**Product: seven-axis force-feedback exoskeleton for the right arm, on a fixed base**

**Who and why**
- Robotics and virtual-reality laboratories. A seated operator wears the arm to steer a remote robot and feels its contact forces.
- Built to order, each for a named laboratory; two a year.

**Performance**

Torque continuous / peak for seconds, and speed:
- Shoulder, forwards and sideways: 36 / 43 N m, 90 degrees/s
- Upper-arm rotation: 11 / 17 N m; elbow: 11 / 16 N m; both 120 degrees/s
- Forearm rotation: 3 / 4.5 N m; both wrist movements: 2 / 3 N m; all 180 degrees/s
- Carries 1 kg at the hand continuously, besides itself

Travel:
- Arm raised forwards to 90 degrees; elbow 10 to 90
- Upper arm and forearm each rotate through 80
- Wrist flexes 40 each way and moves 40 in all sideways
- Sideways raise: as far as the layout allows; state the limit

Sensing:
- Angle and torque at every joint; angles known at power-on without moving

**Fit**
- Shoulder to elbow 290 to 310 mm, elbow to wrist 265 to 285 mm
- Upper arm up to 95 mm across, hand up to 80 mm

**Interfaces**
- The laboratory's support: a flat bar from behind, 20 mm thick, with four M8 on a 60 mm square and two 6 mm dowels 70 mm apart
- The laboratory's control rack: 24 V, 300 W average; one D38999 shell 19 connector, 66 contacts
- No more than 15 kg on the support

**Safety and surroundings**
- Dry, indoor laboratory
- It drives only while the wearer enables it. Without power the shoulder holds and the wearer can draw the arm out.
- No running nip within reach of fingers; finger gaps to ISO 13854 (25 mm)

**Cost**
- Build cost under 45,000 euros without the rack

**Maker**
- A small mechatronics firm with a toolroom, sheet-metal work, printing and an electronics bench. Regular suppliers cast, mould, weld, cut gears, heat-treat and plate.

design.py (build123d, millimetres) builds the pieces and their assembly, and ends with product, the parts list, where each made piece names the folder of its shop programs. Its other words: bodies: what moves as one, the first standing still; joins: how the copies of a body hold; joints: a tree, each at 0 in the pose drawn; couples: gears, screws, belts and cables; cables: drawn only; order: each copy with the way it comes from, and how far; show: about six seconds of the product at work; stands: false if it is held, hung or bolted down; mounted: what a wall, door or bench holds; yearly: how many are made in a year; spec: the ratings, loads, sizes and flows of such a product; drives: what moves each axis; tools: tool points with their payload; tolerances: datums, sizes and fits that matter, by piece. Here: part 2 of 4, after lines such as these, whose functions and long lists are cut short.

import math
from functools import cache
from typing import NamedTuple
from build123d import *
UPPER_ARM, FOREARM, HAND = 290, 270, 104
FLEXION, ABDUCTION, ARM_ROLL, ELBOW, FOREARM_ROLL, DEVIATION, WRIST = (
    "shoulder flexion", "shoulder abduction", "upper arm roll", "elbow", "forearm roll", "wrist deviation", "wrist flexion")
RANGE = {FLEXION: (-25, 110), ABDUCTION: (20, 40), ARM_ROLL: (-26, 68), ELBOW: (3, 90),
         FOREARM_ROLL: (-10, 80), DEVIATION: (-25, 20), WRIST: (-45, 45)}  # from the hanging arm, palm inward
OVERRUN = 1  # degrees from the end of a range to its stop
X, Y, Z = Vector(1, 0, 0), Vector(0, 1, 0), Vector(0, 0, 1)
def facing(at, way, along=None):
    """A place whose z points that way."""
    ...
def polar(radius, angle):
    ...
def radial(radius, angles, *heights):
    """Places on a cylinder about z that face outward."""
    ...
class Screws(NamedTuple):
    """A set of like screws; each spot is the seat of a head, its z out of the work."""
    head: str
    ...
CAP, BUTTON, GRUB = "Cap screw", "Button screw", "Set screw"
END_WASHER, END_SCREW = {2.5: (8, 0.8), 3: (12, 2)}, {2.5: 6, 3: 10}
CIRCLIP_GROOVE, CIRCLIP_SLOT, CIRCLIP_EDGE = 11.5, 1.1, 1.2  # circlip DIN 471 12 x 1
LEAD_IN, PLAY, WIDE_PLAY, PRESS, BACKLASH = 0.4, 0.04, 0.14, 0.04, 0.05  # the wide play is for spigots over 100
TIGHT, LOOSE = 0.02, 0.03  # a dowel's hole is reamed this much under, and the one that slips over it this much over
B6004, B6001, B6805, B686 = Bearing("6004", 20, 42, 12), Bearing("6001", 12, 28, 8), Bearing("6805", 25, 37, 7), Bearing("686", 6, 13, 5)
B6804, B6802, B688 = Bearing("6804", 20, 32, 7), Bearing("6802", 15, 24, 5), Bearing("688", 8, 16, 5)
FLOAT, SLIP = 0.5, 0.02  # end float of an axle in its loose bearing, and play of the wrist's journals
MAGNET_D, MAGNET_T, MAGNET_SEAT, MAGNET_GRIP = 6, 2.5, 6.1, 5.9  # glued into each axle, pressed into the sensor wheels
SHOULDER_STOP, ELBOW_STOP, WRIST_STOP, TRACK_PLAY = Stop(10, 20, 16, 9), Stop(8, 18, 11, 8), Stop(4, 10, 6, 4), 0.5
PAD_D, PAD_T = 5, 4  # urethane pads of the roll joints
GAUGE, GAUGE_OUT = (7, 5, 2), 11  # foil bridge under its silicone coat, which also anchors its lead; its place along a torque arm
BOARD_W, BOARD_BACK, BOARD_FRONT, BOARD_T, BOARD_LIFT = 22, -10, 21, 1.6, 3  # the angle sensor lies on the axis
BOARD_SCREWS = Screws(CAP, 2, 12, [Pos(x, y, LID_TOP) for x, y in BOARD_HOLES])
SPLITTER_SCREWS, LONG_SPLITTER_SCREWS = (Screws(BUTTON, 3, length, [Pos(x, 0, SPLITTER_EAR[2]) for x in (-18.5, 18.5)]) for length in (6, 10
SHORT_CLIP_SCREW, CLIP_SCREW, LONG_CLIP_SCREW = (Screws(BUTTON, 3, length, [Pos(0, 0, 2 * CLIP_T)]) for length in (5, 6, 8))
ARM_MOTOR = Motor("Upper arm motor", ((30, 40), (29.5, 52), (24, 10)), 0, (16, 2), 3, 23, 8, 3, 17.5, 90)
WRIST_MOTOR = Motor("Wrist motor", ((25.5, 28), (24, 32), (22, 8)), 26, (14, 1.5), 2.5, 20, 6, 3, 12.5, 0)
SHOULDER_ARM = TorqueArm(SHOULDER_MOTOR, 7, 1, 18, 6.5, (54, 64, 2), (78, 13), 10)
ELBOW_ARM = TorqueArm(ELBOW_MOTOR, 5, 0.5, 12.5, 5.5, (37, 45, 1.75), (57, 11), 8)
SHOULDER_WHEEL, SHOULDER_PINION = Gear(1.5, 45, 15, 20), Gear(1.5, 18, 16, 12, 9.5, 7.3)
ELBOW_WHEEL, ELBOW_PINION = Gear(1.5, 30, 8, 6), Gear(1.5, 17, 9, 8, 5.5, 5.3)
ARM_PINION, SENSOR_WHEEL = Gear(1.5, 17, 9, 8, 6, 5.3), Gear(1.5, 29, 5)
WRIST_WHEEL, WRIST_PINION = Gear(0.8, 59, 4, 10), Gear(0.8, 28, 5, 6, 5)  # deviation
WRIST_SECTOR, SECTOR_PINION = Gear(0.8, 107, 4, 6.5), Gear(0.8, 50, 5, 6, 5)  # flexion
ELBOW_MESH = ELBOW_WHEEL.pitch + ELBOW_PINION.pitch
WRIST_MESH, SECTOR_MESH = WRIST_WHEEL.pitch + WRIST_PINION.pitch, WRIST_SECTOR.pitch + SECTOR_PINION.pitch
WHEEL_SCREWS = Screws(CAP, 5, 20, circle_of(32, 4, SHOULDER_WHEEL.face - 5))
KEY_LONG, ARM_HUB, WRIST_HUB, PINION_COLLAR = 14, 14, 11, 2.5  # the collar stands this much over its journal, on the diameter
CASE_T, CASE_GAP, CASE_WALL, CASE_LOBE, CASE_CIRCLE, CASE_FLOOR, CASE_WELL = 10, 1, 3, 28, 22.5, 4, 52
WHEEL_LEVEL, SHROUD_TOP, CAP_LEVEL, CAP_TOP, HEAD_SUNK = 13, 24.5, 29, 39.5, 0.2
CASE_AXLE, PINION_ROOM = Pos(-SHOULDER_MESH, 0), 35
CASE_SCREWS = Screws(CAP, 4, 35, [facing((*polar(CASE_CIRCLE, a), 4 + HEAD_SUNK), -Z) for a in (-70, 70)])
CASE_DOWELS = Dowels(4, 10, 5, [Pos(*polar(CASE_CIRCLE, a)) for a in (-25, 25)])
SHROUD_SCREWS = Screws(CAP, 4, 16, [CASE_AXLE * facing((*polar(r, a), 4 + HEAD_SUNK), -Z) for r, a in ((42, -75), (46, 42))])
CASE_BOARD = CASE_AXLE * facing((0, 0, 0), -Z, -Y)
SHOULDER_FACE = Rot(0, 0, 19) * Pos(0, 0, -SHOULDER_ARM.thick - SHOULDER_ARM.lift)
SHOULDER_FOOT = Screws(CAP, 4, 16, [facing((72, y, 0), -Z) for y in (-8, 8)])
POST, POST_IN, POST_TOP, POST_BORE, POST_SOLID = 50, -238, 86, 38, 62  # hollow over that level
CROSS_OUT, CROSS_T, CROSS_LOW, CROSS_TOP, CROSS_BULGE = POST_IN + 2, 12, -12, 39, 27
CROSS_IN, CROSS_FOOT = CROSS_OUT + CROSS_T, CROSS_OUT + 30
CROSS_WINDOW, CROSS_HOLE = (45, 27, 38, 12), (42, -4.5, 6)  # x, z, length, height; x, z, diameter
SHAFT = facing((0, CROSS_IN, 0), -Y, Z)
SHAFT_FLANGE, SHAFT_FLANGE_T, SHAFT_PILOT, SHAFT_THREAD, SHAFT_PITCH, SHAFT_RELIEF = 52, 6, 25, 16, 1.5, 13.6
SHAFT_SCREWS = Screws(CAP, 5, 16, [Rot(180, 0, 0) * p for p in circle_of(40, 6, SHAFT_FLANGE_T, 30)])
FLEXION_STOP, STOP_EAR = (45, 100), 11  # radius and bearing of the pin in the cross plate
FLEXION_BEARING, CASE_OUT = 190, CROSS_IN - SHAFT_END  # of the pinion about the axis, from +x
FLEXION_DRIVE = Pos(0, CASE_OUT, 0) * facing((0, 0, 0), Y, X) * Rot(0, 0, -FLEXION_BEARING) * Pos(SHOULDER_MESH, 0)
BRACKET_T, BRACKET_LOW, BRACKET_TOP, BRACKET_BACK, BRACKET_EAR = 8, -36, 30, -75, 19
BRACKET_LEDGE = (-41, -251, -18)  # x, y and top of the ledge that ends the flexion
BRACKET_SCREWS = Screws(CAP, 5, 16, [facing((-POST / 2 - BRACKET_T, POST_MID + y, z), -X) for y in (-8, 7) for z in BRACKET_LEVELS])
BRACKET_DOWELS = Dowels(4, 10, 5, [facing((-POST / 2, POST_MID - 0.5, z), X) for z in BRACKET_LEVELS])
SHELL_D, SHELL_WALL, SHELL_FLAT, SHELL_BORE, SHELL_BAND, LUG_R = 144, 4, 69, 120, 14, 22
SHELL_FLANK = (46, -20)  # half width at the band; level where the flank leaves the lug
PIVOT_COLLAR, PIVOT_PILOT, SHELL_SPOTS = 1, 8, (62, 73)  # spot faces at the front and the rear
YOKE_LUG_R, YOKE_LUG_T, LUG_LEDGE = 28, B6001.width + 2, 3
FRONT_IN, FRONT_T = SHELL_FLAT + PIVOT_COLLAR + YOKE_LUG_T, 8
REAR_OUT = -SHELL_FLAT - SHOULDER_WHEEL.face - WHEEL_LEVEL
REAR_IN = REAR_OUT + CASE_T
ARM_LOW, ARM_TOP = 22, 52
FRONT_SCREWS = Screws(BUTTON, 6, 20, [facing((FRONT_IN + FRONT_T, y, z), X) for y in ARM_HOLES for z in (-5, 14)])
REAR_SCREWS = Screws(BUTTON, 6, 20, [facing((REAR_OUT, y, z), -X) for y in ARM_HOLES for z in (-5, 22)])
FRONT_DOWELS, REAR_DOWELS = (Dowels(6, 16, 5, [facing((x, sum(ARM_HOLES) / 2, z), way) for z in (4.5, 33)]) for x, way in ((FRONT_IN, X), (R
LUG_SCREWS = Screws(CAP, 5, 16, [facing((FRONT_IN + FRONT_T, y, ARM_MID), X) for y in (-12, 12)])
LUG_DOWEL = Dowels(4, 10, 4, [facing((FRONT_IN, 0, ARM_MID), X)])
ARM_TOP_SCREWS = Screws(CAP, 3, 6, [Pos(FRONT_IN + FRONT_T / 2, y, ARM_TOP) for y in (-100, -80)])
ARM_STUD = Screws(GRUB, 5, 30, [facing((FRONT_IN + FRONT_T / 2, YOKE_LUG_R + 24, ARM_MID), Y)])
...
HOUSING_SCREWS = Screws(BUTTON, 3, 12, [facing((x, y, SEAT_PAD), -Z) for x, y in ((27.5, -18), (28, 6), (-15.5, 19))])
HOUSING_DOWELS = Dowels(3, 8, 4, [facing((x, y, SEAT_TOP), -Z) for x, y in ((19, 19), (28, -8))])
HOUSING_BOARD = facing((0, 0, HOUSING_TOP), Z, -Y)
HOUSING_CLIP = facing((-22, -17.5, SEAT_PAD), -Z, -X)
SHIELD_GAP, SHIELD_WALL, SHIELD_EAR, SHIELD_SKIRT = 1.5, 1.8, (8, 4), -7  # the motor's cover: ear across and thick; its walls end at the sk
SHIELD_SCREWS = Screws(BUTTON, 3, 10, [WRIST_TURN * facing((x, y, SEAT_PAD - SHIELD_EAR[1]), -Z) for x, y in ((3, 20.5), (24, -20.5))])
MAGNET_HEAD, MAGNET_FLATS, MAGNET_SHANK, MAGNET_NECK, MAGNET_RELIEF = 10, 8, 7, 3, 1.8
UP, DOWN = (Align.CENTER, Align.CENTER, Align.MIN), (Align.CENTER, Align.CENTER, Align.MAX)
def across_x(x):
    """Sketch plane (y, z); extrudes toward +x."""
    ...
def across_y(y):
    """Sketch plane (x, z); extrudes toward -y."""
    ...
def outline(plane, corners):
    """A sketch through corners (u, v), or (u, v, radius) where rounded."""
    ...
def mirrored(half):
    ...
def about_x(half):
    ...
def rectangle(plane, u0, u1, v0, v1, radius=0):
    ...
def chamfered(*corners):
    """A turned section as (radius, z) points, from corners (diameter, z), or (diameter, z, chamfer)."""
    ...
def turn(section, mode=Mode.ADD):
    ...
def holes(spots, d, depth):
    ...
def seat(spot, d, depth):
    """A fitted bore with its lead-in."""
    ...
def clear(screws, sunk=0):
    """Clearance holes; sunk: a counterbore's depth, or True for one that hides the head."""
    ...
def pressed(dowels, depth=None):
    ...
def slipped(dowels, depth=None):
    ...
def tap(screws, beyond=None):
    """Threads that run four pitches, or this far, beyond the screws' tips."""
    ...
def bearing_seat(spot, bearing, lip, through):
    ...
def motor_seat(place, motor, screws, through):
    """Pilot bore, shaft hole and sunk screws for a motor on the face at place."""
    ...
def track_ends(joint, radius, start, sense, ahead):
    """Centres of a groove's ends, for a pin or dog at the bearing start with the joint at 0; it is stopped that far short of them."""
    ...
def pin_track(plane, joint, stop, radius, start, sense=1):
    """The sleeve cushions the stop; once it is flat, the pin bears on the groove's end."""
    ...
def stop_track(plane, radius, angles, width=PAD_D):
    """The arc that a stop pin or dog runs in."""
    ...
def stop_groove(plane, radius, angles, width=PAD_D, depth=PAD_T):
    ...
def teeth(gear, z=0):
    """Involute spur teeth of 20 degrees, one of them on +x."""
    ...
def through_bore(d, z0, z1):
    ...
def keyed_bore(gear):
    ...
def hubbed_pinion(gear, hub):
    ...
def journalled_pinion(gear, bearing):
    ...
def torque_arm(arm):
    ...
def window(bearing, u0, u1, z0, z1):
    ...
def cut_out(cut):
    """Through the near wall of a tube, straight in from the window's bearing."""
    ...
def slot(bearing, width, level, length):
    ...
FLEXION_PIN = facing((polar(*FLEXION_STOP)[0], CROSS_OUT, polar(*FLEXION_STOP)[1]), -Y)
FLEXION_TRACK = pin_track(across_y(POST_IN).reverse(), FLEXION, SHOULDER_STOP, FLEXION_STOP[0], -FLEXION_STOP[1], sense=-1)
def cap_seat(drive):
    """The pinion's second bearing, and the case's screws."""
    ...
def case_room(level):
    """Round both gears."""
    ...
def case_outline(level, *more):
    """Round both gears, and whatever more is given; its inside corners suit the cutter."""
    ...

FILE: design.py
def make_shoulder_bracket():
    """Carries the flexion drive's case and inner bearing; its ledge is the forward stop"""
    side, (ledge, ledge_out, ledge_top), out, back = -POST / 2, BRACKET_LEDGE, CASE_OUT + CAP_LEVEL, CASE_OUT + CAP_TOP
    with BuildPart() as bracket:
        extrude(outline(across_x(side), [(out, BRACKET_LOW), (back, BRACKET_LOW), (back, -POST / 2, 6.5), (ledge_out, -POST / 2, 6.5), (ledge_out, BRACKET_LOW), (POST_IN, BRACKET_LOW),
                                         (POST_IN, BRACKET_TOP), (back, BRACKET_TOP), (back, BRACKET_EAR, 6.5), (out, BRACKET_EAR)]), amount=-BRACKET_T)
        extrude(rectangle(across_x(side), out, back, BRACKET_LOW, BRACKET_EAR), amount=BRACKET_BACK - side)
        extrude(rectangle(across_x(side), ledge_out, POST_IN, BRACKET_LOW, ledge_top), amount=ledge - side)
        stop_groove(*FLEXION_TRACK)
        cap_seat(FLEXION_DRIVE)
        slipped(CASE_DOWELS.at(FLEXION_DRIVE * Pos(0, 0, CAP_LEVEL)))
        pressed(BRACKET_DOWELS, BRACKET_T)
        clear(BRACKET_SCREWS)
    return bracket.part


def case_plate(drive):
    """The pinion's first bearing, and what is screwed to the plate."""
    bearing_seat(drive * Pos(0, 0, CASE_T), B6804, B6804.outside - 4, CASE_T)
    clear(CASE_SCREWS.at(drive), sunk=True)
    tap(SHOULDER_FOOT.at(drive * SHOULDER_FACE))
    tap(BOARD_SCREWS.at(drive * CASE_BOARD))


def make_shoulder_motor_plate():
    """Its wall keeps fingers, hair and cloth out of the flexion mesh"""
    tip, foot = SHOULDER_ARM.foot
    with BuildPart() as plate:
        extrude(case_outline(0, rectangle(Plane.XY.rotated(SHOULDER_FACE.orientation), 0, tip, -foot, foot, 3)), amount=CASE_T)
        extrude(case_outline(CASE_T), amount=CAP_LEVEL - CASE_T)
        extrude(case_room(CASE_T), amount=CAP_LEVEL, mode=Mode.SUBTRACT)
        holes([CASE_AXLE * Pos(0, 0, CASE_T)], CASE_WELL, CASE_T - CASE_FLOOR)
        holes([CASE_BOARD], 30, CASE_FLOOR)
        case_plate(Location())
        pressed(CASE_DOWELS.at(Pos(0, 0, CAP_LEVEL)))
    return plate.part


ABDUCTION_TRACK = pin_track(Plane(CASE_AXLE * Pos(0, 0, SHROUD_TOP)), ABDUCTION, SHOULDER_STOP, ABDUCTION_STOP, 270 - ABDUCTION_BEARING, sense=-1)
SHROUD_DOWELS = CASE_DOWELS.at(Pos(0, 0, SHROUD_TOP)), CASE_DOWELS.at(Pos(0, 0, CASE_T) * Rot(180, 0, 0))


def make_gear_shroud():
    """Keeps fingers, hair and cloth out of the abduction mesh, and holds the groove of its stop"""
    _, radius, angles, width, _ = ABDUCTION_TRACK
    fan = stop_track(Plane(CASE_AXLE), radius, (angles[0] - 8, angles[1]), width + 2 * STOP_RIM)  # runs on toward the next boss, so that no narrow notch is left
    bosses = [Pos(spot.position.X, spot.position.Y) * Circle(7) for spot in SHROUD_SCREWS.spots]
    with BuildPart() as shroud:
        extrude(case_outline(CASE_T, fan, *bosses), amount=SHROUD_TOP - CASE_T)
        extrude(case_room(CASE_T), amount=SHROUD_TOP, mode=Mode.SUBTRACT)
        stop_groove(*ABDUCTION_TRACK)
        pressed(SHROUD_DOWELS[0], SHROUD_TOP)
        clear(CASE_SCREWS)
        tap(SHROUD_SCREWS, beyond=5)
    return shroud.part


def make_pinion_cap():
    """Carries the abduction pinion's inner bearing, beside the shell's flank"""
    nose = B6804.outside / 2 + CASE_WALL
    half = [(-nose, 12, 14), (4, CASE_LOBE, 9), (CASE_LOBE - 2, 19, 14)]
    with BuildPart() as cap:
        extrude(outline(Plane.XY.offset(SHROUD_TOP), about_x(half)), amount=CAP_TOP - SHROUD_TOP)
        extrude(case_room(SHROUD_TOP), amount=CAP_LEVEL - SHROUD_TOP, mode=Mode.SUBTRACT)
        cap_seat(Location())
        slipped(SHROUD_DOWELS[0])
    return cap.part


# ================================================================ yoke
def make_cross_plate():
    (x, z, length, height), (pin_x, pin_z) = CROSS_WINDOW, polar(*FLEXION_STOP)
    ear = [(pin_x + STOP_EAR, CROSS_TOP, 3.5), (pin_x + STOP_EAR, pin_z + STOP_EAR, STOP_EAR), (pin_x - STOP_EAR, pin_z + STOP_EAR, STOP_EAR), (pin_x - STOP_EAR, CROSS_TOP, 3.5)]
    with BuildPart() as plate:
        extrude(outline(across_y(CROSS_IN), [
            (FRONT_IN, CROSS_LOW), (FRONT_IN, CROSS_TOP), *ear, (REAR_IN, CROSS_TOP), (REAR_IN, CROSS_LOW), (-CROSS_BULGE - 3, CROSS_LOW, 7),
            (-14, -CROSS_BULGE, 16), (14, -CROSS_BULGE, 16), (CROSS_BULGE + 3, CROSS_LOW, 7)]), amount=CROSS_T)
        for x0, x1 in ((FRONT_IN - CROSS_T, FRONT_IN), (REAR_IN, REAR_IN + CROSS_T)):
            extrude(rectangle(across_y(CROSS_FOOT), x0, x1, CROSS_LOW, CROSS_TOP), amount=CROSS_FOOT - CROSS_IN)
        with BuildSketch(across_y(CROSS_IN)):
            with Locations((x, z), (-x, z)):
                RectangleRounded(length, height, 3.5)
        extrude(amount=CROSS_T, mode=Mode.SUBTRACT)
        seat(SHAFT * Rot(180, 0, 0), SHAFT_PILOT, CROSS_T)
        holes([facing((CROSS_HOLE[0], CROSS_OUT, CROSS_HOLE[1]), -Y)], CROSS_HOLE[2], CROSS_T)
        holes([FLEXION_PIN], SHOULDER_STOP.pin - TIGHT, CROSS_T)
        pressed(FRONT_DOWELS, CROSS_T)
        pressed(REAR_DOWELS, CROSS_T)
        tap(SHAFT_SCREWS.at(SHAFT))
        tap(FRONT_SCREWS)
        tap(REAR_SCREWS)
    return plate.part


ARM_ROOT = [(CROSS_OUT + ARM_TOP - CROSS_TOP, ARM_TOP), (CROSS_OUT, CROSS_TOP), (CROSS_OUT, CROSS_LOW), (CROSS_FOOT, CROSS_LOW, 1), (CROSS_FOOT, ARM_LOW, 4.5)]


def make_front_arm():
    with BuildPart() as arm:
        extrude(outline(across_x(FRONT_IN), [*ARM_ROOT, (YOKE_LUG_R, ARM_LOW, 1), (YOKE_LUG_R, ARM_TOP, 3)]), amount=FRONT_T)
        clear(FRONT_SCREWS)
        clear(LUG_SCREWS)
        slipped(FRONT_DOWELS)
        slipped(LUG_DOWEL)
        tap(ARM_TOP_SCREWS)
        tap(ARM_STUD, beyond=2.5)
    return arm.part


def make_front_lug():
    """Its ledge bears on the underside of the arm."""
    r, face = YOKE_LUG_R, FRONT_IN - YOKE_LUG_T
    with BuildPart() as lug:
        extrude(outline(across_x(face), [(-r, ARM_TOP, 1), (-r, -r, r), (r, -r, r), (r, ARM_TOP, 3)]), amount=YOKE_LUG_T)
        extrude(outline(across_x(FRONT_IN), [(-r, ARM_LOW), (-r, -r, r), (r, -r, r), (r, ARM_LOW)]), amount=LUG_LEDGE)
        bearing_seat(facing((face, 0, 0), -X), B6001, 23, YOKE_LUG_T + LUG_LEDGE)
        pressed(LUG_DOWEL)
        tap(LUG_SCREWS)
    return lug.part


def make_rear_arm():
    """Arm, lug and the plate of the abduction drive's case in one"""
    rim = SHOULDER_WHEEL.tip + CASE_GAP + CASE_WALL
    with BuildPart() as arm:
        extrude(outline(across_x(REAR_OUT), [*ARM_ROOT, (-76, ARM_LOW, 20), (-54, -rim, 20), (rim, -rim, rim), (rim, ARM_TOP, 12)]), amount=CASE_T)
        bearing_seat(facing((REAR_IN, 0, 0), X), B6001, 23, CASE_T)
        case_plate(ABDUCTION_DRIVE)
        clear(SHROUD_SCREWS.at(ABDUCTION_DRIVE), sunk=True)
        clear(REAR_SCREWS)
        slipped(REAR_DOWELS)
        slipped(SHROUD_DOWELS[1].at(ABDUCTION_DRIVE))
        tap(LONG_SPLITTER_SCREWS.at(YOKE_SPLITTER))
    return arm.part


# ================================================================ shoulder shell
JOURNAL = B6001.width + CIRCLIP_SLOT + CIRCLIP_EDGE
REAR_SEAT = -REAR_IN - SHELL_FLAT
PIVOT_END, REAR_END = PIVOT_COLLAR + JOURNAL, REAR_SEAT + JOURNAL


def journal(collar):
    """From a collar out: bearing seat, circlip groove and magnet pocket."""
    d, groove, end = B6001.bore, collar + B6001.width, collar + JOURNAL
    return ((16, collar), (d, collar), (d, groove), (CIRCLIP_GROOVE, groove), (CIRCLIP_GROOVE, groove + CIRCLIP_SLOT), (d, groove + CIRCLIP_SLOT), (d, end, 0.3),
            (MAGNET_SEAT, end), (MAGNET_SEAT, end - MAGNET_T), (0, end - MAGNET_T))


PIVOT_SECTION = chamfered((0, -PIVOT_PILOT), (B6001.bore + PRESS, -PIVOT_PILOT, 0.5), (B6001.bore + PRESS, 0), (16, 0), *journal(PIVOT_COLLAR))
REAR_SECTION = chamfered(
    (0, -PIVOT_PILOT), (B6001.bore + PRESS, -PIVOT_PILOT, 0.5), (B6001.bore + PRESS, 0), (SHOULDER_WHEEL.bore - PLAY, 0, 0.3),
    (SHOULDER_WHEEL.bore - PLAY, SHOULDER_WHEEL.face, 0.5), (16, SHOULDER_WHEEL.face), *journal(REAR_SEAT))
SHELL_SECTION = chamfered(
    (SHELL_BORE, LUG_R + 1), (SHELL_BORE, SHELL_THICK), (SHELL_D - 2 * SHELL_WALL, SHELL_THICK - 12), (SHELL_D - 2 * SHELL_WALL, UPPER.level + RING_TOP + 0.5),
    (UPPER.spigot, UPPER.level + RING_TOP + 0.5), (UPPER.spigot, UPPER.level, LEAD_IN), (SHELL_D, UPPER.level, 0.3), (SHELL_D, LUG_R + 1))
ABDUCTION_PIN = facing((-SHELL_D / 2, 0, -ABDUCTION_STOP), -X)


def make_pivot_pin():
    with BuildPart() as pin:
        turn(PIVOT_SECTION)
    return pin.part


def make_rear_axle():
    with BuildPart() as axle:
        turn(REAR_SECTION)
    return axle.part


def ring_screws(roll, shell):
    return Screws(BUTTON, 3, 6, radial(shell / 2, roll.shell_screws, RING_SCREW))


def shoulder_shell_side():
    half = [(SHELL_D, UPPER.level - 1), (SHELL_D, UPPER.level + SHELL_BAND), (SHELL_FLANK[0], UPPER.level + SHELL_BAND, 14), (LUG_R, SHELL_FLANK[1], 60), (LUG_R, LUG_R, LUG_R)]
    return outline(Plane.YZ, mirrored(half))


def make_shoulder_shell():
    with BuildPart() as shell:
        turn(SHELL_SECTION)
        extrude(shoulder_shell_side(), amount=SHELL_D, both=True, mode=Mode.INTERSECT)
        for side, flat in zip((1, -1), SHELL_SPOTS):
            face = facing((side * SHELL_FLAT, 0, 0), side * X)
            holes([face * Pos(0, 0, 10)], flat, 10)
            seat(face, B6001.bore, 12)
        holes([ABDUCTION_PIN], SHOULDER_STOP.pin - TIGHT, 14)
        holes(SHELL_DOT, 3, 2 * SHELL_WALL)
        tap(WHEEL_SCREWS.at(ABDUCTION_WHEEL))
        tap(SHELL_SCREWS, beyond=10)
        tap(CLIP_SCREW.at(SHELL_CLIP))
        clear(ring_screws(UPPER, SHELL_D).at(Pos(0, 0, UPPER.level)))
    return shell.part


# ================================================================ roll joints
def rib(roll):
    """Heights of the rib between the two bearings."""
    return RING_LOW + roll.bearing.width, RING_LOW + roll.bearing.width + RING_RIB


def ring_section(roll, outside, stock=0):
    """The thin rings are a light push, H7 and h6, and are clamped from the side. stock: left in the two seats for grinding."""
    low, high = rib(roll)
    bore, spigot, face = roll.bearing.outside - stock, roll.spigot - WIDE_PLAY, -roll.gear.face
    return chamfered((bore, RING_TOP, LEAD_IN), (bore, high), (roll.bearing.outside - 3.2, high), (roll.bearing.outside - 3.2, low), (bore, low), (bore, RING_LOW, LEAD_IN),
                     (roll.rim, RING_LOW), (roll.rim, face), (outside, face), (outside, 0), (spigot, 0), (spigot, RING_TOP, LEAD_IN))


def roll_pads(roll):
    radius = (roll.spigot + PAD_D) / 2
    return Plane.XY.offset(RING_LOW).reverse(), radius, track_ends(roll.joint, radius, -roll.dog, -1, (DOG_W + PAD_D) / 2)


def ring_gear(roll, shell):
    """Fixed in the shell; it also houses the bearings. The stop dog runs in the notch of its skirt."""
    plane, radius, angles = roll_pads(roll)
    with BuildPart() as ring:
        extrude(teeth(roll.gear, -roll.gear.face), amount=roll.gear.face)
        Cylinder(roll.spigot / 2 - 1, 4 * RING_TOP, mode=Mode.SUBTRACT)
        turn(ring_section(roll, roll.rim + 1))
        stop_groove(plane, radius, angles)
        tap(ring_screws(roll, shell))
    return ring.part


def make_upper_ring_gear():
    return ring_gear(UPPER, SHELL_D)


def make_forearm_ring_gear():
    return ring_gear(FORE, ELBOW_D)


def nut_level(roll):
    return rib(roll)[1] + roll.bearing.width


def hub_section(roll, *end):
    relief, bore, step = roll.thread - 1.6 * HUB_PITCH, roll.bearing.bore, nut_level(roll) - 0.5
    return chamfered((roll.clear, RING_TOP, 0.5), (roll.thread, RING_TOP, 0.7), (roll.thread, step + 2), (relief, step + 2), (relief, step), (bore, step, LEAD_IN),
                     (bore, RING_LOW), (bore + 4, RING_LOW), (bore + 4, HUB_TOP), (roll.rim, HUB_TOP, 0.3), *end)


UPPER_HUB_SECTION = hub_section(UPPER, (UPPER.rim, HUB_END, 0.5), (BAR_D, HUB_END, 0.5), (BAR_D, HUB_END + HUB_POCKET), (UPPER.clear, HUB_END + HUB_POCKET, 0.5))
FORE_HUB_SECTION = hub_section(FORE, (FORE.rim, HUB_TOP - HUB_LIP, 0.3), (OUTER_BORE - WIDE_PLAY, HUB_TOP - HUB_LIP), (OUTER_BORE - WIDE_PLAY, HUB_END, 0.5), (FORE.clear, HUB_END, 1))


def on_hub(roll, angle):
    return Rot(0, 0, angle) * Pos(roll.gear.pitch, 0, 0)


def roll_gauge(roll):
    """At the root of the blade toward the sensor box, half way up, where only the sway strains it."""
    side = 1 if (roll.sensor - roll.motor) % 360 < 180 else -1
    return on_hub(roll, roll.motor) * facing((BLADE_ROOT + 0.5 + GAUGE[0] / 2, side * ROLL_HALF, (HUB_END - FOOT_T + BLADE_TOP) / 2), side * Y, X)


def dog_place(roll):
    return radial(roll.rim / 2 - DOG_SUNK, (roll.dog,), DOG_SCREW)[0]


DOG_BOLT = Screws(BUTTON, 3, 12, [Pos(0, 0, DOG_T)])


def dog_slot(roll):
    floor = roll.rim / 2 - DOG_SUNK
    return rectangle(Plane.XY.offset(HUB_END).rotated((0, 0, roll.dog)), floor, floor + 10, -DOG_W / 2, DOG_W / 2, DOG_SUNK)


def hub_features(roll):
    extrude(dog_slot(roll), amount=HUB_TOP - HUB_END, mode=Mode.SUBTRACT)
    tap(DOG_BOLT.at(dog_place(roll)), beyond=8)
    for angle in (roll.motor, roll.sensor):
        tap(FOOT_SCREWS.at(on_hub(roll, angle)))
        pressed(FOOT_DOWELS.at(on_hub(roll, angle)))


def make_upper_hub():
    with BuildPart() as hub:
        turn(UPPER_HUB_SECTION)
        hub_features(UPPER)
        for bearing in (0, 180):
            clear(BAR_SCREWS.at(Pos(0, 0, -UPPER.level) * Rot(0, 0, bearing)))
    return hub.part


def make_forearm_hub():
    with BuildPart() as hub:
        turn(FORE_HUB_SECTION)
        hub_features(FORE)
        tap(OUTER_SCREWS.at(Pos(0, 0, -FORE.level)))
    return hub.part


def nut_section(roll):
    return chamfered((roll.thread, 0), (roll.thread + 2 * NUT_WALL, 0, 1.6), (roll.thread + 2 * NUT_WALL, NUT_T, 0.3), (roll.thread, NUT_T))


def ring_nut(roll):
    """Preloads the bearing pair"""
    with BuildPart() as nut:
        turn(nut_section(roll))
        with Locations((0, 0, NUT_T)), PolarLocations(roll.thread / 2, 4):
            Box(4 * NUT_WALL, *NUT_SLOT, align=DOWN, mode=Mode.SUBTRACT)
    return nut.part


def make_upper_ring_nut():
    return ring_nut(UPPER)


def make_forearm_ring_nut():
    return ring_nut(FORE)


def make_stop_dog():
    half = (DOG_W - 0.1) / 2
    with BuildPart() as dog:
        extrude(outline(across_x(HUB_END + 0.5 - DOG_SCREW), [(-half, 0, DOG_SUNK), (half, 0, DOG_SUNK), (half, DOG_T), (-half, DOG_T)]), amount=DOG_TOP - HUB_END - 0.5)
        clear(DOG_BOLT)
    return dog.part


def make_roll_bracket():
    """Sinks the motor beside the hub. Its seat hangs from the far ends of two blades, which the driving force sways and the parting force only pulls"""
    low, out, inside, r = HUB_END - FOOT_T, ARM_PINION.pitch + ROLL_HALF, ROLL_HALF - BLADE_T, BLADE_R
    far = [(out, ROLL_HALF, 8)]
    foot = [(FOOT_IN, FOOT_HALF, 3), (BLADE_POST, ROLL_HALF), *far]
    blades = [(BLADE_POST, ROLL_HALF), *far]
    motor = [(BLADE_ROOT, TONGUE, 2), (BLADE_END, TONGUE, r), (BLADE_END, ROLL_HALF), *far]
    room = [(BLADE_POST - 1.5, 10, r), (BLADE_ROOT, 10, 1), (BLADE_ROOT, inside, r), (BLADE_END, inside, r)]
    with BuildPart() as bracket:
        for half, start, end in ((foot, low, HUB_END), (blades, HUB_END, BLADE_TOP), (motor, BLADE_TOP, ROLL_FACE + ROLL_PLATE)):
            extrude(outline(Plane.XY.offset(start), about_x(half)), amount=end - start)
        extrude(outline(Plane.XY.offset(low), about_x(room)), amount=ROLL_FACE - low, mode=Mode.SUBTRACT)
        holes([ROLL_MOTOR], ARM_MOTOR.sections[0][0] + 1, ROLL_FACE - low)
        motor_seat(ROLL_MOTOR, ARM_MOTOR, ROLL_MOTOR_SCREWS, ROLL_PLATE)
        clear(FOOT_SCREWS)
        slipped(FOOT_DOWELS)
        tap(HOOD_SCREWS)
    return bracket.part


def make_pinion_hood():
    """Shuts in a roll joint's pinion, which runs beside the wearer's body, and carries the bearing of its free end"""
    centre, room = ARM_PINION.pitch, ARM_PINION.tip + HOOD_GAP
    out, base = centre + ROLL_HALF, Plane.XY.offset(HOOD_LOW)
    with BuildPart() as hood:
        extrude(outline(base, [(HOOD_IN, -ROLL_HALF, 1), (out, -ROLL_HALF, 6), (out, ROLL_HALF, 6), (HOOD_IN, ROLL_HALF, 1)]), amount=HOOD_TOP - HOOD_LOW)
        with Locations((centre, 0, HOOD_LOW)):
            Cylinder(B6802.outside / 2 + 1.5, HOOD_TOP - HOOD_LOW, align=UP)
        extrude(outline(base, [(-1, -room), (centre + room, -room, room), (centre + room, room, room), (-1, room)]),
                amount=HOOD_TOP - HOOD_ROOF - HOOD_LOW, mode=Mode.SUBTRACT)
        bearing_seat(facing((centre, 0, HOOD_TOP - HOOD_ROOF), -Z), B6802, B6802.outside - 3, B6802.width + 0.7)
        clear(HOOD_SCREWS, sunk=True)
    return hood.part

def make_sensor_box():
    centre = SENSOR_WHEEL.pitch
    with BuildPart() as box:
        extrude(rectangle(Plane.XY.offset(HUB_END), BOX_IN, BOX_OUT, -BOX_HALF, BOX_HALF, 1), amount=BOX_TOP - HUB_END)
        extrude(outline(Plane.XY.offset(HUB_END), [(0, -BOX_ROOM), (centre + BOX_ROOM, -BOX_ROOM, BOX_ROOM), (centre + BOX_ROOM, BOX_ROOM, BOX_ROOM), (0, BOX_ROOM)]),
                amount=BOX_TOP - BOX_ROOF - HUB_END, mode=Mode.SUBTRACT)
        holes([Pos(centre, 0, BOX_TOP)], SENSOR_JOURNALS[0], BOX_ROOF)
        tap(BOX_SCREWS)
        tap(BOX_PLUG)
    return box.part


def make_sensor_plate():
    side = [(FOOT_IN, FOOT_HALF, 3), (BOX_IN, FOOT_HALF, 4.5), (BOX_IN, BOX_HALF, 1), (BOX_OUT, BOX_HALF, 1)]
    with BuildPart() as plate:
        extrude(outline(Plane.XY.offset(HUB_END - FOOT_T), about_x(side)), amount=FOOT_T)
        seat(Pos(SENSOR_WHEEL.pitch, 0, HUB_END), SENSOR_JOURNALS[1], FOOT_T)
        clear(FOOT_SCREWS)
        slipped(FOOT_DOWELS)
        clear(BOX_SCREWS)
        tap(BOARD_SCREWS.at(ROLL_BOARD))
    return plate.part


def sensor_section(outside):
    top, low = (d - play for d, play in zip(SENSOR_JOURNALS, SENSOR_PLAYS))
    roof, floor, end = BOX_TOP - BOX_ROOF - 0.3, HUB_END, HUB_END - FOOT_T
    return chamfered((0, BOX_TOP), (top, BOX_TOP, 0.5), (top, roof), (12, roof), (12, -1), (outside, -1), (outside, -1 - SENSOR_WHEEL.face), (12, -1 - SENSOR_WHEEL.face),
                     (12, floor), (low, floor), (low, end, 0.3), (MAGNET_GRIP, end), (MAGNET_GRIP, end + MAGNET_T), (0, end + MAGNET_T))


def make_sensor_wheel():
    """Turns less than once from stop to stop, so that the angle is known at power-on"""
    with BuildPart() as wheel:
        extrude(teeth(SENSOR_WHEEL, -1 - SENSOR_WHEEL.face), amount=SENSOR_WHEEL.face)
        turn(sensor_section(20))
    return wheel.part


def make_arm_pinion():
    """Its nose runs in the hood's bearing; the end washer lies inside the nose"""
    journal, end = B6802.bore, ARM_PINION.face + ARM_PINION.nose
    collar, far = journal + PINION_COLLAR, end - B6802.width
    with BuildPart() as pinion:
        extrude(teeth(ARM_PINION), amount=ARM_PINION.face)
        Cylinder(ARM_HUB / 2, ARM_PINION.hub, align=DOWN)
        turn(chamfered((0, 0), (collar, 0), (collar, far), (journal, far), (journal, end, 0.3), (0, end)))
        keyed_bore(ARM_PINION)
        holes([Pos(0, 0, end)], END_WASHER[3][0] + 0.4, ARM_PINION.nose)
    return pinion.part


# ================================================================ upper arm and elbow
def curved_strip(outside, thickness, half, z0, z1):
    section = rectangle(Plane.XZ.rotated((0, 0, -half)), outside / 2 - thickness, outside / 2, z0, z1)
    revolve(section, Axis.Z, 2 * half)


def nut_way(bearing):
    return window(*slot(bearing, *NUT_WAY))


def make_bar():
    with BuildPart() as bar:
        curved_strip(BAR_D, BAR_T, BAR_HALF, BAR_END, BAR_TOP)
        cut_out(slot(*SIGHT_SLOT))
        for bearing in BAR_SLOTS:
            cut_out(slot(bearing, *BAR_SLOT))
            extrude(nut_way(bearing), amount=NUT_FLOOR, mode=Mode.SUBTRACT)
        tap(BAR_SCREWS)
    return bar.part


AT_ELBOW = Pos(0, 0, -UPPER_ARM)
SLEEVE_HARNESS = [SPLITTER_SCREWS.at(ARM_SPLITTER), *(CLIP_SCREW.at(spot) for spot in SLEEVE_CLIPS)]
SLEEVE_SECTION = chamfered((BAR_D, SLEEVE_TOP, 0.5), (BAR_D, SLEEVE_STEP), (SLEEVE_BORE, SLEEVE_STEP - 2), (SLEEVE_BORE, SLEEVE_END, 0.5),
                           (SLEEVE_D, SLEEVE_END, 0.5), (SLEEVE_D, SLEEVE_TOP, 0.5))


def sleeve_side():
    end, floor, level = SLEEVE_SCOOP
    half = [(end, SLEEVE_END - 1), (floor, level, 12), (SLEEVE_D, level), (SLEEVE_D, SLEEVE_TOP + 1)]
    return outline(Plane.XZ, mirrored(half))


def sleeve_moon():
    width, height = MOON
    return outline(Plane(SLEEVE_WINDOW), [(0, -width / 2, 2), (height, -width / 2, height - 2), (height, width / 2, height - 2), (0, width / 2, 2)])


def side_flat(y, end, top):
    """Seats a side plate on a sleeve."""
    return rectangle(across_y(y), -50, 50, end - 20, top + 0.5)


def make_upper_sleeve():
    with BuildPart() as sleeve:
        turn(SLEEVE_SECTION)
        extrude(sleeve_side(), amount=SLEEVE_D, both=True, mode=Mode.INTERSECT)
        for y in (-SLEEVE_FLAT, SLEEVE_FLAT + 10):
            extrude(side_flat(y, SLEEVE_END, SIDE_TOP - UPPER_ARM), amount=10, mode=Mode.SUBTRACT)
        extrude(side_flat(-MOTOR_FLAT, SLEEVE_END, SLEEVE_TOP), amount=10, mode=Mode.SUBTRACT)
        extrude(sleeve_moon(), amount=-10, mode=Mode.SUBTRACT)
        holes(SLEEVE_HOLE, 7, 14)
        holes(SLEEVE_VENTS, 3.5, 12)
        for bearing in (0, 180):
            clear(SLEEVE_SCREWS.at(Rot(0, 0, bearing)))
        tap(SLEEVE_PAIR)
        tap(CHEEK_SCREWS.at(AT_ELBOW), beyond=6)
        tap(INNER_SCREWS.at(AT_ELBOW), beyond=6)
        for dowels in (CHEEK_DOWELS, INNER_DOWELS):
            slipped(dowels.at(AT_ELBOW), 12)
        for screws in SLEEVE_HARNESS:
            tap(screws, beyond=8)
    return sleeve.part


ELBOW_TRACK = pin_track(across_y(SLEEVE_FLAT), ELBOW, ELBOW_STOP, ELBOW_STOP_R, -90)
ELBOW_PIN = facing((0, ELBOW_FLAT, -ELBOW_STOP_R), Y)


def make_elbow_plate():
    with BuildPart() as plate:
        extrude(outline(across_y(INNER_OUT), [
            (-SIDE_HALF, SIDE_TOP, 3), (-SIDE_HALF, -ELBOW_FAN, SIDE_HALF), (ELBOW_FAN, -ELBOW_FAN, ELBOW_FAN), (ELBOW_FAN, 14, 12),
            (SIDE_HALF, 30, 10), (SIDE_HALF, SIDE_TOP, 3)]), amount=YOKE_LUG_T)
        bearing_seat(facing((0, SLEEVE_FLAT, 0), -Y), B6001, 23, YOKE_LUG_T)
        stop_groove(*ELBOW_TRACK)
        clear(INNER_SCREWS)
        pressed(INNER_DOWELS)
        tap(BOARD_SCREWS.at(ELBOW_BOARD))
        tap(LONG_CLIP_SCREW.at(ELBOW_CLIP))
    return plate.part


def make_elbow_bracket():
    """Stands astride the elbow motor, and carries the outer bearing just behind the wheel; the torque arm lies in its pocket."""
    pocket = ELBOW_ARM.head + 1
    half = [(CHEEK_R, -CHEEK_R, CHEEK_R), (CHEEK_R, 29.5, 6.5), (SIDE_HALF, SIDE_LOW), (SIDE_HALF, SIDE_TOP)]
    with BuildPart() as bracket:
        extrude(outline(across_y(CHEEK_IN), mirrored(half)), amount=CHEEK_T)
        for x0, x1 in ((LEG_IN, SIDE_HALF), (-SIDE_HALF, -LEG_IN)):
            extrude(rectangle(across_y(-SLEEVE_FLAT), x0, x1, SIDE_LOW, SIDE_TOP), amount=-CHEEK_IN - SLEEVE_FLAT)
        bearing_seat(facing((0, CHEEK_IN, 0), Y), B6805, 33, CHEEK_T)
        extrude(rectangle(across_y(CHEEK_IN), -pocket, pocket, ELBOW_MESH - pocket, 2 * SIDE_TOP, 6.5), amount=CHEEK_POCKET, mode=Mode.SUBTRACT)
        bearing_seat(ELBOW_SEAT, B6802, B6802.outside - 3, CHEEK_T)
        clear(CHEEK_SCREWS, sunk=CHEEK_SUNK)
        pressed(CHEEK_DOWELS)
        pressed(COVER_DOWELS, CHEEK_T)
        tap(COVER_SCREWS, beyond=3)
        tap(GUIDE_TAP, beyond=1.5)
    return bracket.part


def make_elbow_pinion():
    return journalled_pinion(ELBOW_PINION, B6802)


def make_elbow_torque_arm():
    with BuildPart() as arm:
        torque_arm(ELBOW_ARM)
        tap(ELBOW_FOOT.at(ELBOW_FACE.inverse()))
    return arm.part


def make_pinion_cover():
    """Carries the elbow pinion's outer bearing; its tail anchors the torque arm. It steps down so as to pass under the post."""
    base, ((first, middle), (second, low)) = Plane(ELBOW_SEAT), COVER_STEPS
    nose, room, tail = B6802.outside / 2 + 3, ELBOW_PINION.tip + 0.75, SIDE_TOP - ELBOW_MESH + 0.5
    with BuildPart() as cover:
        extrude(outline(base, [(-nose, -COVER_HALF, nose), (second, -COVER_HALF), (second, COVER_HALF), (-nose, COVER_HALF, nose)]), amount=COVER_H)
        extrude(rectangle(base.offset(middle), first, second, -COVER_HALF, COVER_HALF), amount=COVER_H, mode=Mode.SUBTRACT)
        extrude(outline(base.offset(low), [(tail, -COVER_HALF), (ELBOW_ARM.foot[0] + 1, -COVER_HALF, 3), (ELBOW_ARM.foot[0] + 1, COVER_HALF, 3), (tail, COVER_HALF)]),
                amount=CHEEK_POCKET - CHEEK_T)
        with BuildSketch(base):
            Circle(room)
            with Locations((-ELBOW_MESH, 0)):
                Circle(ELBOW_WHEEL.tip + 4)
        extrude(amount=COVER_ROOM, mode=Mode.SUBTRACT)
        bearing_seat(ELBOW_SEAT * facing((0, 0, COVER_ROOM), -Z), B6802, B6802.outside - 3, COVER_H)
        clear(COVER_SCREWS, sunk=True)
        clear(ELBOW_FOOT, sunk=True)
        slipped(COVER_DOWELS)
    return cover.part


def make_cable_guide():
    with BuildPart() as guide:
        with BuildLine() as path:
            run = Line((0, 0), (GUIDE_FEEDS[0], 0))
            for feed, angle in zip(GUIDE_FEEDS[1:], (GUIDE_BENDS[0], -GUIDE_BENDS[1])):
                bend = JernArc(run @ 1, run % 1, GUIDE_R, angle)
                run = PolarLine(bend @ 1, feed, direction=bend % 1)
        with BuildSketch(Plane.YZ):
            Circle(GUIDE_D / 2)
        sweep(path=path.line)
    return guide.part


AXLE_SECTION = chamfered(
    (0, -AXLE_PILOT), (ELBOW_WHEEL.bore - PLAY, -AXLE_PILOT, 0.5), (ELBOW_WHEEL.bore - PLAY, 0), (AXLE_D, 0, 0.3), (AXLE_D, AXLE_SEAT, 0.3), (B6805.bore, AXLE_SEAT),
    (B6805.bore, AXLE_END, 0.5), (ELBOW_WHEEL.bore - PLAY, AXLE_END), (ELBOW_WHEEL.bore - PLAY, AXLE_END + ELBOW_WHEEL.face, 0.5), (0, AXLE_END + ELBOW_WHEEL.face))


def make_elbow_axle():
    with BuildPart() as axle:
        turn(AXLE_SECTION)
        clear(AXLE_SCREWS)
        pressed(AXLE_DOWEL.at(Pos(0, 0, AXLE_END)))
        slipped(AXLE_DOWEL)
    return axle.part


def make_elbow_wheel():
    with BuildPart() as wheel:
        extrude(teeth(ELBOW_WHEEL), amount=ELBOW_WHEEL.face)
        through_bore(ELBOW_WHEEL.bore, 0, ELBOW_WHEEL.face)
        clear(AXLE_SCREWS.at(Pos(0, 0, -AXLE_END)), sunk=4)
        slipped(AXLE_DOWEL)
    return wheel.part


ELBOW_SECTION = chamfered((ELBOW_BORE, LUG_R + 1), (ELBOW_BORE, ELBOW_THICK), (FORE.spigot, ELBOW_THICK - 15), (FORE.spigot, FORE.level, LEAD_IN), (ELBOW_D, FORE.level, 0.3), (ELBOW_D, LUG_R + 1))


def elbow_shell_side():
    """Its front edge stays clear of the upper sleeve even when the elbow's stop is pressed flat."""
    band, reach = FORE.level + ELBOW_BAND, ELBOW_D / 2 + 5
    heel, toe = (LUG_R * math.tan(math.radians(90 + lean) / 2) for lean in (-ELBOW_BACK, ELBOW_WAIST))
    waist = toe - (LUG_R - ELBOW_FLANK[1]) * math.tan(math.radians(ELBOW_WAIST))
    return outline(Plane.XZ, [(-reach, FORE.level - 1), (reach, FORE.level - 1), (reach, band), (ELBOW_FLANK[0], band, 12), (waist, ELBOW_FLANK[1], 30), (toe, LUG_R, LUG_R),
                              (-heel, LUG_R, LUG_R), (-reach, LUG_R - (reach - heel) / math.tan(math.radians(ELBOW_BACK)))])


def make_elbow_shell():
    with BuildPart() as shell:
        turn(ELBOW_SECTION)
        extrude(elbow_shell_side(), amount=ELBOW_D, both=True, mode=Mode.INTERSECT)
        for side, bore, flat in zip((-1, 1), (ELBOW_WHEEL.bore, B6001.bore), ELBOW_SPOTS):
            face = facing((0, side * ELBOW_FLAT, 0), side * Y)
            holes([face * Pos(0, 0, 10)], flat, 10)
            seat(face, bore, 14)
        holes([ELBOW_PIN], ELBOW_STOP.pin - TIGHT, 14)
        pressed(AXLE_DOWEL.at(AXLE), 14)
        holes(ELBOW_DOTS, 2.5, 6)
        tap(AXLE_SCREWS.at(AXLE))
        tap(CLIP_SCREW.at(ELBOW_SHELL_CLIP), beyond=8)
        clear(ring_screws(FORE, ELBOW_D).at(Pos(0, 0, FORE.level)))
    return shell.part


# ================================================================ forearm
AT_WRIST = Pos(0, 0, -FOREARM)
OUTER_SECTION = chamfered((OUTER_BORE, OUTER_TOP, LEAD_IN), (OUTER_BORE, OUTER_END, 0.5), (OUTER_D, OUTER_END, 0.5), (OUTER_D, OUTER_TOP, 0.3))
OUTER_CUTS = [FRONT_CUT, MOTOR_CUT, FRONT_WINDOW, SMALL_WINDOW, SHORT_SLOT, BACK_CUT, PALM_CUT, GUARD_CUT, ULNAR_CUT, *(slot(a, *SLIDE) for a in SLIDES)]
OUTER_TAPPED = [SPLITTER_SCREWS.at(FORE_SPLITTER), SHORT_CLIP_SCREW.at(FORE_CLIP), OUTER_STUD]
TUBE_CUTS = [FRONT_WINDOW, ULNAR_CUT]
TUBE_SECTION = chamfered(
    (TUBE_BORES[0][0], TUBE_TOP, 1), TUBE_BORES[0], (TUBE_BORES[1][0], TUBE_BORES[0][1] - 3), (*TUBE_BORES[1], 1), (TUBE_D, TUBE_END, 0.5), (TUBE_D, TUBE_TOP, 0.5))


def make_outer_sleeve():
    with BuildPart() as sleeve:
        turn(OUTER_SECTION)
        for cut in OUTER_CUTS:
            cut_out(cut)
        holes(OUTER_DOTS, 2.5, 5)
        clear(OUTER_SCREWS)
        for screws in OUTER_TAPPED:
            tap(screws)
        clear(DOG_BOLT.at(Pos(0, 0, FORE.level) * dog_place(FORE)))
    return sleeve.part


def make_inner_sleeve():
    """Slides for a forearm of 262 to 270, and with the screws in its second row on to 290; under 262 the wrist loses range."""
    with BuildPart() as sleeve:
        turn(TUBE_SECTION)
        for cut in TUBE_CUTS:
            cut_out(cut)
        for y in (-TUBE_FLAT, TUBE_FLAT + 10):
            extrude(side_flat(y, TUBE_END, ROOT_TOP - FOREARM), amount=10, mode=Mode.SUBTRACT)
        tap(SLIDE_SCREWS)
        tap(SLIDE_SPARE)
        tap(ROOT_SCREWS.at(AT_WRIST), beyond=5)
        tap(PALM_SCREWS.at(AT_WRIST), beyond=5)
        for dowels in (ROOT_DOWELS, PALM_DOWELS):
            slipped(dowels.at(AT_WRIST), 8)
    return sleeve.part


# ================================================================ wrist and grip
def stop_reach(angle):
    """How near to the forearm's middle a wrist stop comes when the frame has turned that far toward it."""
    cos, sin = polar(1, angle + OVERRUN)
    return TAB_X * cos - TAB_PITCH / 2 * sin - STOP_W / 2 - BAND_T


def make_dorsal_lug():
    """Steps down from the sleeve to pass under the wrist frame; the wrist stops meet its flanks."""
    root, (x, z) = -TUBE_FLAT - ROOT_T, ROOT_EAR
    foot = [(x - EAR_R, RISER, 2.7), (x - EAR_R, z - EAR_R, EAR_R - 0.5), (ROOT_HALF, z - EAR_R, EAR_R - 0.5), (ROOT_HALF, ROOT_TOP, 3)]
    flanks = [[(side * TONGUE_HALF, ROOT_LOW - 0.5), (side * TONGUE_HALF, FRAME_HALF + 8, 6), (side * reach, FRAME_HALF, 6), (side * reach, -TONGUE_HALF, TONGUE_HALF)]
              for side, reach in ((-1, stop_reach(-RANGE[DEVIATION][0])), (1, stop_reach(RANGE[DEVIATION][1])))]
    with BuildPart() as lug:
        extrude(outline(across_y(TONGUE_OUT + TONGUE_T), flanks[0] + flanks[1][::-1]), amount=TONGUE_T)
        extrude(rectangle(across_y(TONGUE_OUT), -TONGUE_HALF, TONGUE_HALF, RISER, ROOT_LOW - 0.5), amount=TONGUE_OUT - root)
        extrude(outline(across_y(-TUBE_FLAT), mirrored(foot)), amount=ROOT_T)
        with Locations(*PIVOT_TAP.spots):
            Cylinder(8.5 / 2, FRAME_WALL + 1 - B686.width, align=DOWN)
        tap(PIVOT_TAP)
        tap(ROOT_STUDS)
        clear(ROOT_SCREWS)
        pressed(ROOT_DOWELS)
    return lug.part


def sprung_seat(face, turned=Location()):
    """Frees a wrist motor's seat from its plate, but for the neck; on both sides the seat stands clear of its neighbours."""
    with BuildSketch() as bay:
        Circle(SEAT_R + SEAT_SLOT)
        add(rectangle(Plane.XY, 0, NECK_END, -NECK_WINDOW, NECK_WINDOW, SEAT_SLOT / 2))
    with BuildSketch() as gap:
        add(bay.sketch)
        Circle(SEAT_R, mode=Mode.SUBTRACT)
        Rectangle(NECK_END, 2 * NECK_HALF, align=(Align.MIN, Align.CENTER), mode=Mode.SUBTRACT)
        fillet(gap.vertices().filter_by(lambda v: abs(abs(v.Y) - NECK_HALF) < 0.01), SEAT_SLOT / 2)
    with Locations(face):
        Cylinder(SEAT_R, SEAT_PAD, align=UP)
    extrude(face * gap.sketch, amount=SEAT_TOP, mode=Mode.SUBTRACT)
    extrude(face * Pos(0, 0, SEAT_TOP - SEAT_RELIEF) * bay.sketch, amount=SEAT_RELIEF, mode=Mode.SUBTRACT)
    motor_seat(face * turned, WRIST_MOTOR, WRIST_MOTOR_SCREWS, SEAT_TOP)


def make_palmar_plate():
    """Lower pivot and motor plate of the wrist's deviation"""
    half = [(WRIST_HALF, -BOARD_FRONT, 5), (WRIST_HALF, WRIST_MESH - SEAT_RIM + 3, 8), (SEAT_RIM, WRIST_MESH - 7, 12), (SEAT_RIM, ROOT_TOP, 3)]
    with BuildPart() as plate:
        extrude(outline(across_y(PALM_OUT), mirrored(half)), amount=PALM_OUT - TUBE_FLAT)
        bearing_seat(facing((0, TUBE_FLAT, 0), -Y), B688, B688.outside - 3, SEAT_TOP)
        sprung_seat(DEVIATION_FACE)
        clear(PALM_SCREWS)
        pressed(PALM_DOWELS, SEAT_TOP)
        tap(BOARD_SCREWS.at(DEVIATION_BOARD), beyond=5)
        tap(GUARD_SCREWS.at(DEVIATION_FACE), beyond=5)
    return plate.part


def make_wrist_guard():
    """Lies between the deviation mesh and the wearer's wrist"""
    room, floor, edge = WRIST_PINION.tip + GUARD_GAP, GUARD_TOP - GUARD_WALL, GUARD_EDGE - WRIST_MESH
    half = [(edge, WRIST_HALF + 2, 2), (-7, SEAT_RIM, 3), (GUARD_EAR, SEAT_RIM, 2), (GUARD_EAR, room + GUARD_WALL, 1), (room + GUARD_WALL, room + GUARD_WALL, 8)]
    with BuildPart() as guard:
        extrude(outline(Plane.XY.offset(SEAT_TOP), about_x(half)), amount=GUARD_TOP - SEAT_TOP)
        holes([Pos(0, 0, floor)], 2 * room, floor)
        holes([Pos(-WRIST_MESH, 0, floor)], 2 * (WRIST_WHEEL.tip + GUARD_GAP), floor)
        holes([Pos(0, 0, GUARD_TOP)], END_WASHER[WRIST_MOTOR.thread][0] + 2 * GUARD_GAP, GUARD_WALL)
        clear(GUARD_SCREWS, sunk=GUARD_TOP)
    return guard.part


WRIST_PINS = [facing((side * FRAME_X, 0, WRIST_STOP_R), side * X) for side in (-1, 1)]
WRIST_TRACK = pin_track(Plane.XY.reverse(), WRIST, WRIST_STOP, WRIST_STOP_R, 180)
WRIST_PILOT = FRAME_WALL - 0.5
WRIST_PIN_SECTION = chamfered(
    (0, -WRIST_PILOT), (B686.bore + PRESS, -WRIST_PILOT, 0.5), (B686.bore + PRESS, 0), (WRIST_PIN_COLLAR, 0), (WRIST_PIN_COLLAR, BLOCK_IN - FRAME_X),
    (B686.bore - SLIP, BLOCK_IN - FRAME_X), (B686.bore - SLIP, WRIST_PIN + 1, 0.5), (0, WRIST_PIN + 1))
PALM_COLLAR, PALM_END = TUBE_FLAT - FRAME_Y - FLOAT, PALM_OUT - FRAME_Y  # the dorsal bearing alone locates the frame
PALM_PIN_SECTION = chamfered(
    (0, -WRIST_PILOT), (B686.bore + PRESS, -WRIST_PILOT, 0.5), (B686.bore + PRESS, 0), (WRIST_WHEEL.bore - PLAY, 0), (WRIST_WHEEL.bore - PLAY, PALM_COLLAR, 0.3),
    (B688.bore - SLIP, PALM_COLLAR), (B688.bore - SLIP, PALM_END, 0.3), (MAGNET_SEAT, PALM_END), (MAGNET_SEAT, PALM_END - MAGNET_T), (0, PALM_END - MAGNET_T))


def make_wrist_pin():
    with BuildPart() as pin:
        turn(WRIST_PIN_SECTION)
    return pin.part


def make_palmar_pin():
    with BuildPart() as pin:
        turn(PALM_PIN_SECTION)
    return pin.part


def make_wrist_frame():
    with BuildPart() as frame:
        with BuildSketch(Plane.XY.offset(-FRAME_HALF)):
            RectangleRounded(2 * FRAME_X, 2 * FRAME_Y, FRAME_CORNER)
            RectangleRounded(2 * (FRAME_X - FRAME_WALL), 2 * (FRAME_Y - FRAME_WALL), FRAME_CORNER - 1, mode=Mode.SUBTRACT)
        extrude(amount=2 * FRAME_HALF)
        bearing_seat(facing((0, -FRAME_Y, 0), -Y), B686, 10, FRAME_WALL)
        for way, half in ((X, FRAME_X), (-X, FRAME_X), (Y, FRAME_Y)):
            seat(facing(way * half, way), B686.bore, FRAME_WALL)
        holes(WRIST_PINS, WRIST_STOP.pin - TIGHT, FRAME_WALL)
        for tab in TABS:
            clear(TAB_SCREWS.at(tab))
        tap(WRIST_WHEEL_SCREWS.at(DEVIATION_WHEEL))
        tap(SIDE_SCREWS.at(WRIST_FACE))
        slipped(SIDE_DOWELS.at(WRIST_FACE), FRAME_WALL + 2)
    return frame.part


def make_wrist_plate():
    with BuildPart() as plate:
        with BuildSketch():
            SlotCenterToCenter(TAB_PITCH, TAB_W)
        extrude(amount=TAB_T)
        clear(TAB_SCREWS)
    return plate.part


def make_wrist_stop():
    """Under the frame's top"""
    with BuildPart() as stop:
        with BuildSketch(Plane.XY.offset(-FRAME_WALL - STOP_T)):
            SlotCenterToCenter(TAB_PITCH, STOP_W)
        extrude(amount=STOP_T)
        tap(TAB_SCREWS)
    return stop.part


def sector(gear, count, level, tail):
    """Keeps so many teeth about +x; tail: the corners behind them on the +y side."""
    angle, reach = 180 * count / gear.teeth, gear.tip + 1
    half = [(reach / polar(1, angle / 2)[0] + 1, 0), polar(reach / polar(1, angle / 2)[0] + 1, angle), polar(gear.pitch - 2 * gear.module, angle), *tail]
    return outline(Plane.XY.offset(level), half + [(x, -y, *r) for x, y, *r in half[:0:-1]])


def wrist_wheel(rim):
    """rim: the sketch of the teeth, or of the blank."""
    with BuildPart() as wheel:
        extrude(rim, amount=WRIST_WHEEL.face)
        Cylinder(WHEEL_FOOT_R, WHEEL_FOOT, align=UP)
        extrude(sector(WRIST_WHEEL, WHEEL_TEETH, 0, [(4, WHEEL_TAIL[1], 6), (*WHEEL_TAIL, 6)]), amount=WHEEL_FOOT + WRIST_WHEEL.face, mode=Mode.INTERSECT)
        through_bore(WRIST_WHEEL.bore, 0, WHEEL_FOOT + WRIST_WHEEL.face)
        clear(WRIST_WHEEL_SCREWS, sunk=True)
    return wheel.part


def make_wrist_wheel():
    return wrist_wheel(teeth(WRIST_WHEEL, WHEEL_FOOT))


def wrist_sector(rim):
    """rim: the sketch of the teeth, or of the blank. The pivot pin shows in its hub."""
    pilot, hub = SECTOR_PILOT[0] - PLAY, SECTOR_HUB / 2
    with BuildPart() as wheel:
        extrude(rim, amount=WRIST_SECTOR.face)
        extrude(sector(WRIST_SECTOR, SECTOR_TEETH, 0, [(-hub, hub / 2, hub / 2)]), amount=WRIST_SECTOR.face, mode=Mode.INTERSECT)
        Cylinder(pilot / 2, SECTOR_PILOT[1], align=DOWN)
        holes([Pos(0, 0, WRIST_SECTOR.face)], WRIST_SECTOR.bore, WRIST_SECTOR.face + SECTOR_PILOT[1])
        clear(SECTOR_SCREWS)
    return wheel.part


def make_wrist_sector():
    return wrist_sector(teeth(WRIST_SECTOR))


def make_wrist_pinion():
    return hubbed_pinion(WRIST_PINION, WRIST_HUB)


def make_sector_pinion():
    return hubbed_pinion(SECTOR_PINION, WRIST_HUB)


MAGNET_TOP = HOUSING_TOP - WRIST_TEETH - SECTOR_PINION.face
MAGNET_SCREW_SECTION = chamfered(
    (0, -MAGNET_SHANK), (WRIST_MOTOR.thread, -MAGNET_SHANK, 0.3), (WRIST_MOTOR.thread, -MAGNET_NECK), (MAGNET_RELIEF, -MAGNET_NECK), (MAGNET_RELIEF, 0),
    (MAGNET_HEAD, 0), (MAGNET_HEAD, MAGNET_TOP, 0.3), (MAGNET_SEAT, MAGNET_TOP), (MAGNET_SEAT, MAGNET_TOP - MAGNET_T), (0, MAGNET_TOP - MAGNET_T))


def magnet_flats():
    with BuildSketch(Plane.XY.offset(MAGNET_TOP)) as flats:
        Rectangle(2 * MAGNET_HEAD, 2 * MAGNET_HEAD)
        Rectangle(2 * MAGNET_HEAD, MAGNET_FLATS, mode=Mode.SUBTRACT)
    return flats.sketch


def make_magnet_screw():
    """Holds the sector's pinion on its shaft. The pinion turns less than once from stop to stop, so the angle is known at power-on"""
    with BuildPart() as screw:
        turn(MAGNET_SCREW_SECTION)
        extrude(magnet_flats(), amount=-MAGNET_T, mode=Mode.SUBTRACT)
    return screw.part

def make_wrist_motor_plate():
    """Motor plate of the wrist's flexion; it is the lid of the sector guard"""
    with BuildPart() as plate:
        extrude(rectangle(Plane.XY.offset(SEAT_PAD), HOUSING_IN, SIDE_END, -SEAT_RIM, SEAT_RIM, 4), amount=SEAT_TOP - SEAT_PAD)
        sprung_seat(Location(), WRIST_TURN)
        clear(HOUSING_SCREWS)
        slipped(HOUSING_DOWELS, SEAT_TOP)
        tap(SHIELD_SCREWS)
        tap(LONG_CLIP_SCREW.at(HOUSING_CLIP))
    return plate.part


def make_sector_guard():
    """Stands on the wrist frame, shuts in the pinion and the nip, and carries motor plate and board; it is cut away where the rods swing"""
    (heel_x, heel_y), rim = SIDE_HEEL, SEAT_RIM
    with BuildPart() as guard:
        extrude(outline(Plane.XY.offset(SEAT_TOP), [(heel_x, rim - 3, 3), (-SIDE_CORNER, rim, 10), (SIDE_END, rim, 4), (SIDE_END, -rim, 4), (-SIDE_CORNER, -rim, 8),
                                                    (-rim, -SIDE_CORNER, 8), (heel_x, heel_y, 3)]), amount=SIDE_FOOT - SEAT_TOP)
        extrude(rectangle(Plane.XY.offset(HOUSING_TOP), SIDE_ROOT, SIDE_END, -rim, rim), amount=SIDE_FOOT, mode=Mode.SUBTRACT)
        holes([Pos(0, 0, HOUSING_ROOF)], 2 * (SECTOR_PINION.tip + GUARD_GAP), HOUSING_ROOF)
        holes([Pos(-SECTOR_MESH, 0, HOUSING_ROOF)], 2 * (WRIST_SECTOR.tip + GUARD_GAP), HOUSING_ROOF)
        holes([Pos(0, 0, HOUSING_TOP)], MAGNET_HEAD + 1, HOUSING_TOP)
        clear(SIDE_SCREWS, sunk=SIDE_SUNK)
        pressed(SIDE_DOWELS)
        pressed(HOUSING_DOWELS)
        tap(HOUSING_SCREWS, beyond=10)
        tap(BOARD_SCREWS.at(HOUSING_BOARD))
    return guard.part


def make_wrist_motor_cover():
    """Stands on the motor plate, clear of the motor all round: a brush or a knock does not reach the neck and its gauge"""
    room = WRIST_MOTOR.head / 2 + SHIELD_GAP
    out, roof = room + SHIELD_WALL, -WRIST_MOTOR.head - SHIELD_GAP
    end = WRIST_MOTOR.head / 2 + sum(length for _, length in WRIST_MOTOR.sections) + SHIELD_GAP
    rim, (ear, thick) = Plane(WRIST_TURN * Pos(0, 0, SEAT_PAD)), SHIELD_EAR
    with BuildPart() as cover:
        extrude(rectangle(rim, -out, end + SHIELD_WALL, -out, out, 4), amount=roof - SHIELD_WALL - SEAT_PAD)
        fillet(cover.faces().sort_by(Axis.Z)[0].edges(), 3.5)
        for spot in SHIELD_SCREWS.at(WRIST_TURN.inverse()).spots:
            x, y, _ = spot.position
            extrude(rectangle(rim, x - ear / 2, x + ear / 2, *sorted((0, y + math.copysign(ear / 2, y))), 3), amount=-thick)
        extrude(rectangle(rim, -room, end, -room, room, 2), amount=roof - SEAT_PAD, mode=Mode.SUBTRACT)
        extrude(outline(Plane(WRIST_TURN * Location(Plane.XZ)), [(SIDE_END, SEAT_PAD), (SIDE_END + 16, SHIELD_SKIRT, 10), (2 * end, SHIELD_SKIRT), (2 * end, SEAT_PAD)]),
                amount=2 * out, both=True, mode=Mode.SUBTRACT)
        extrude(rectangle(Plane.XY.offset(SEAT_PAD), 0, NECK_END, -NECK_WINDOW, NECK_WINDOW), amount=-SHIELD_GAP, mode=Mode.SUBTRACT)
        with Locations(WRIST_TURN * motor_plug(WRIST_MOTOR)):
            Box(9, 13, 4 * SHIELD_WALL, mode=Mode.SUBTRACT)
        clear(SHIELD_SCREWS)
    return cover.part
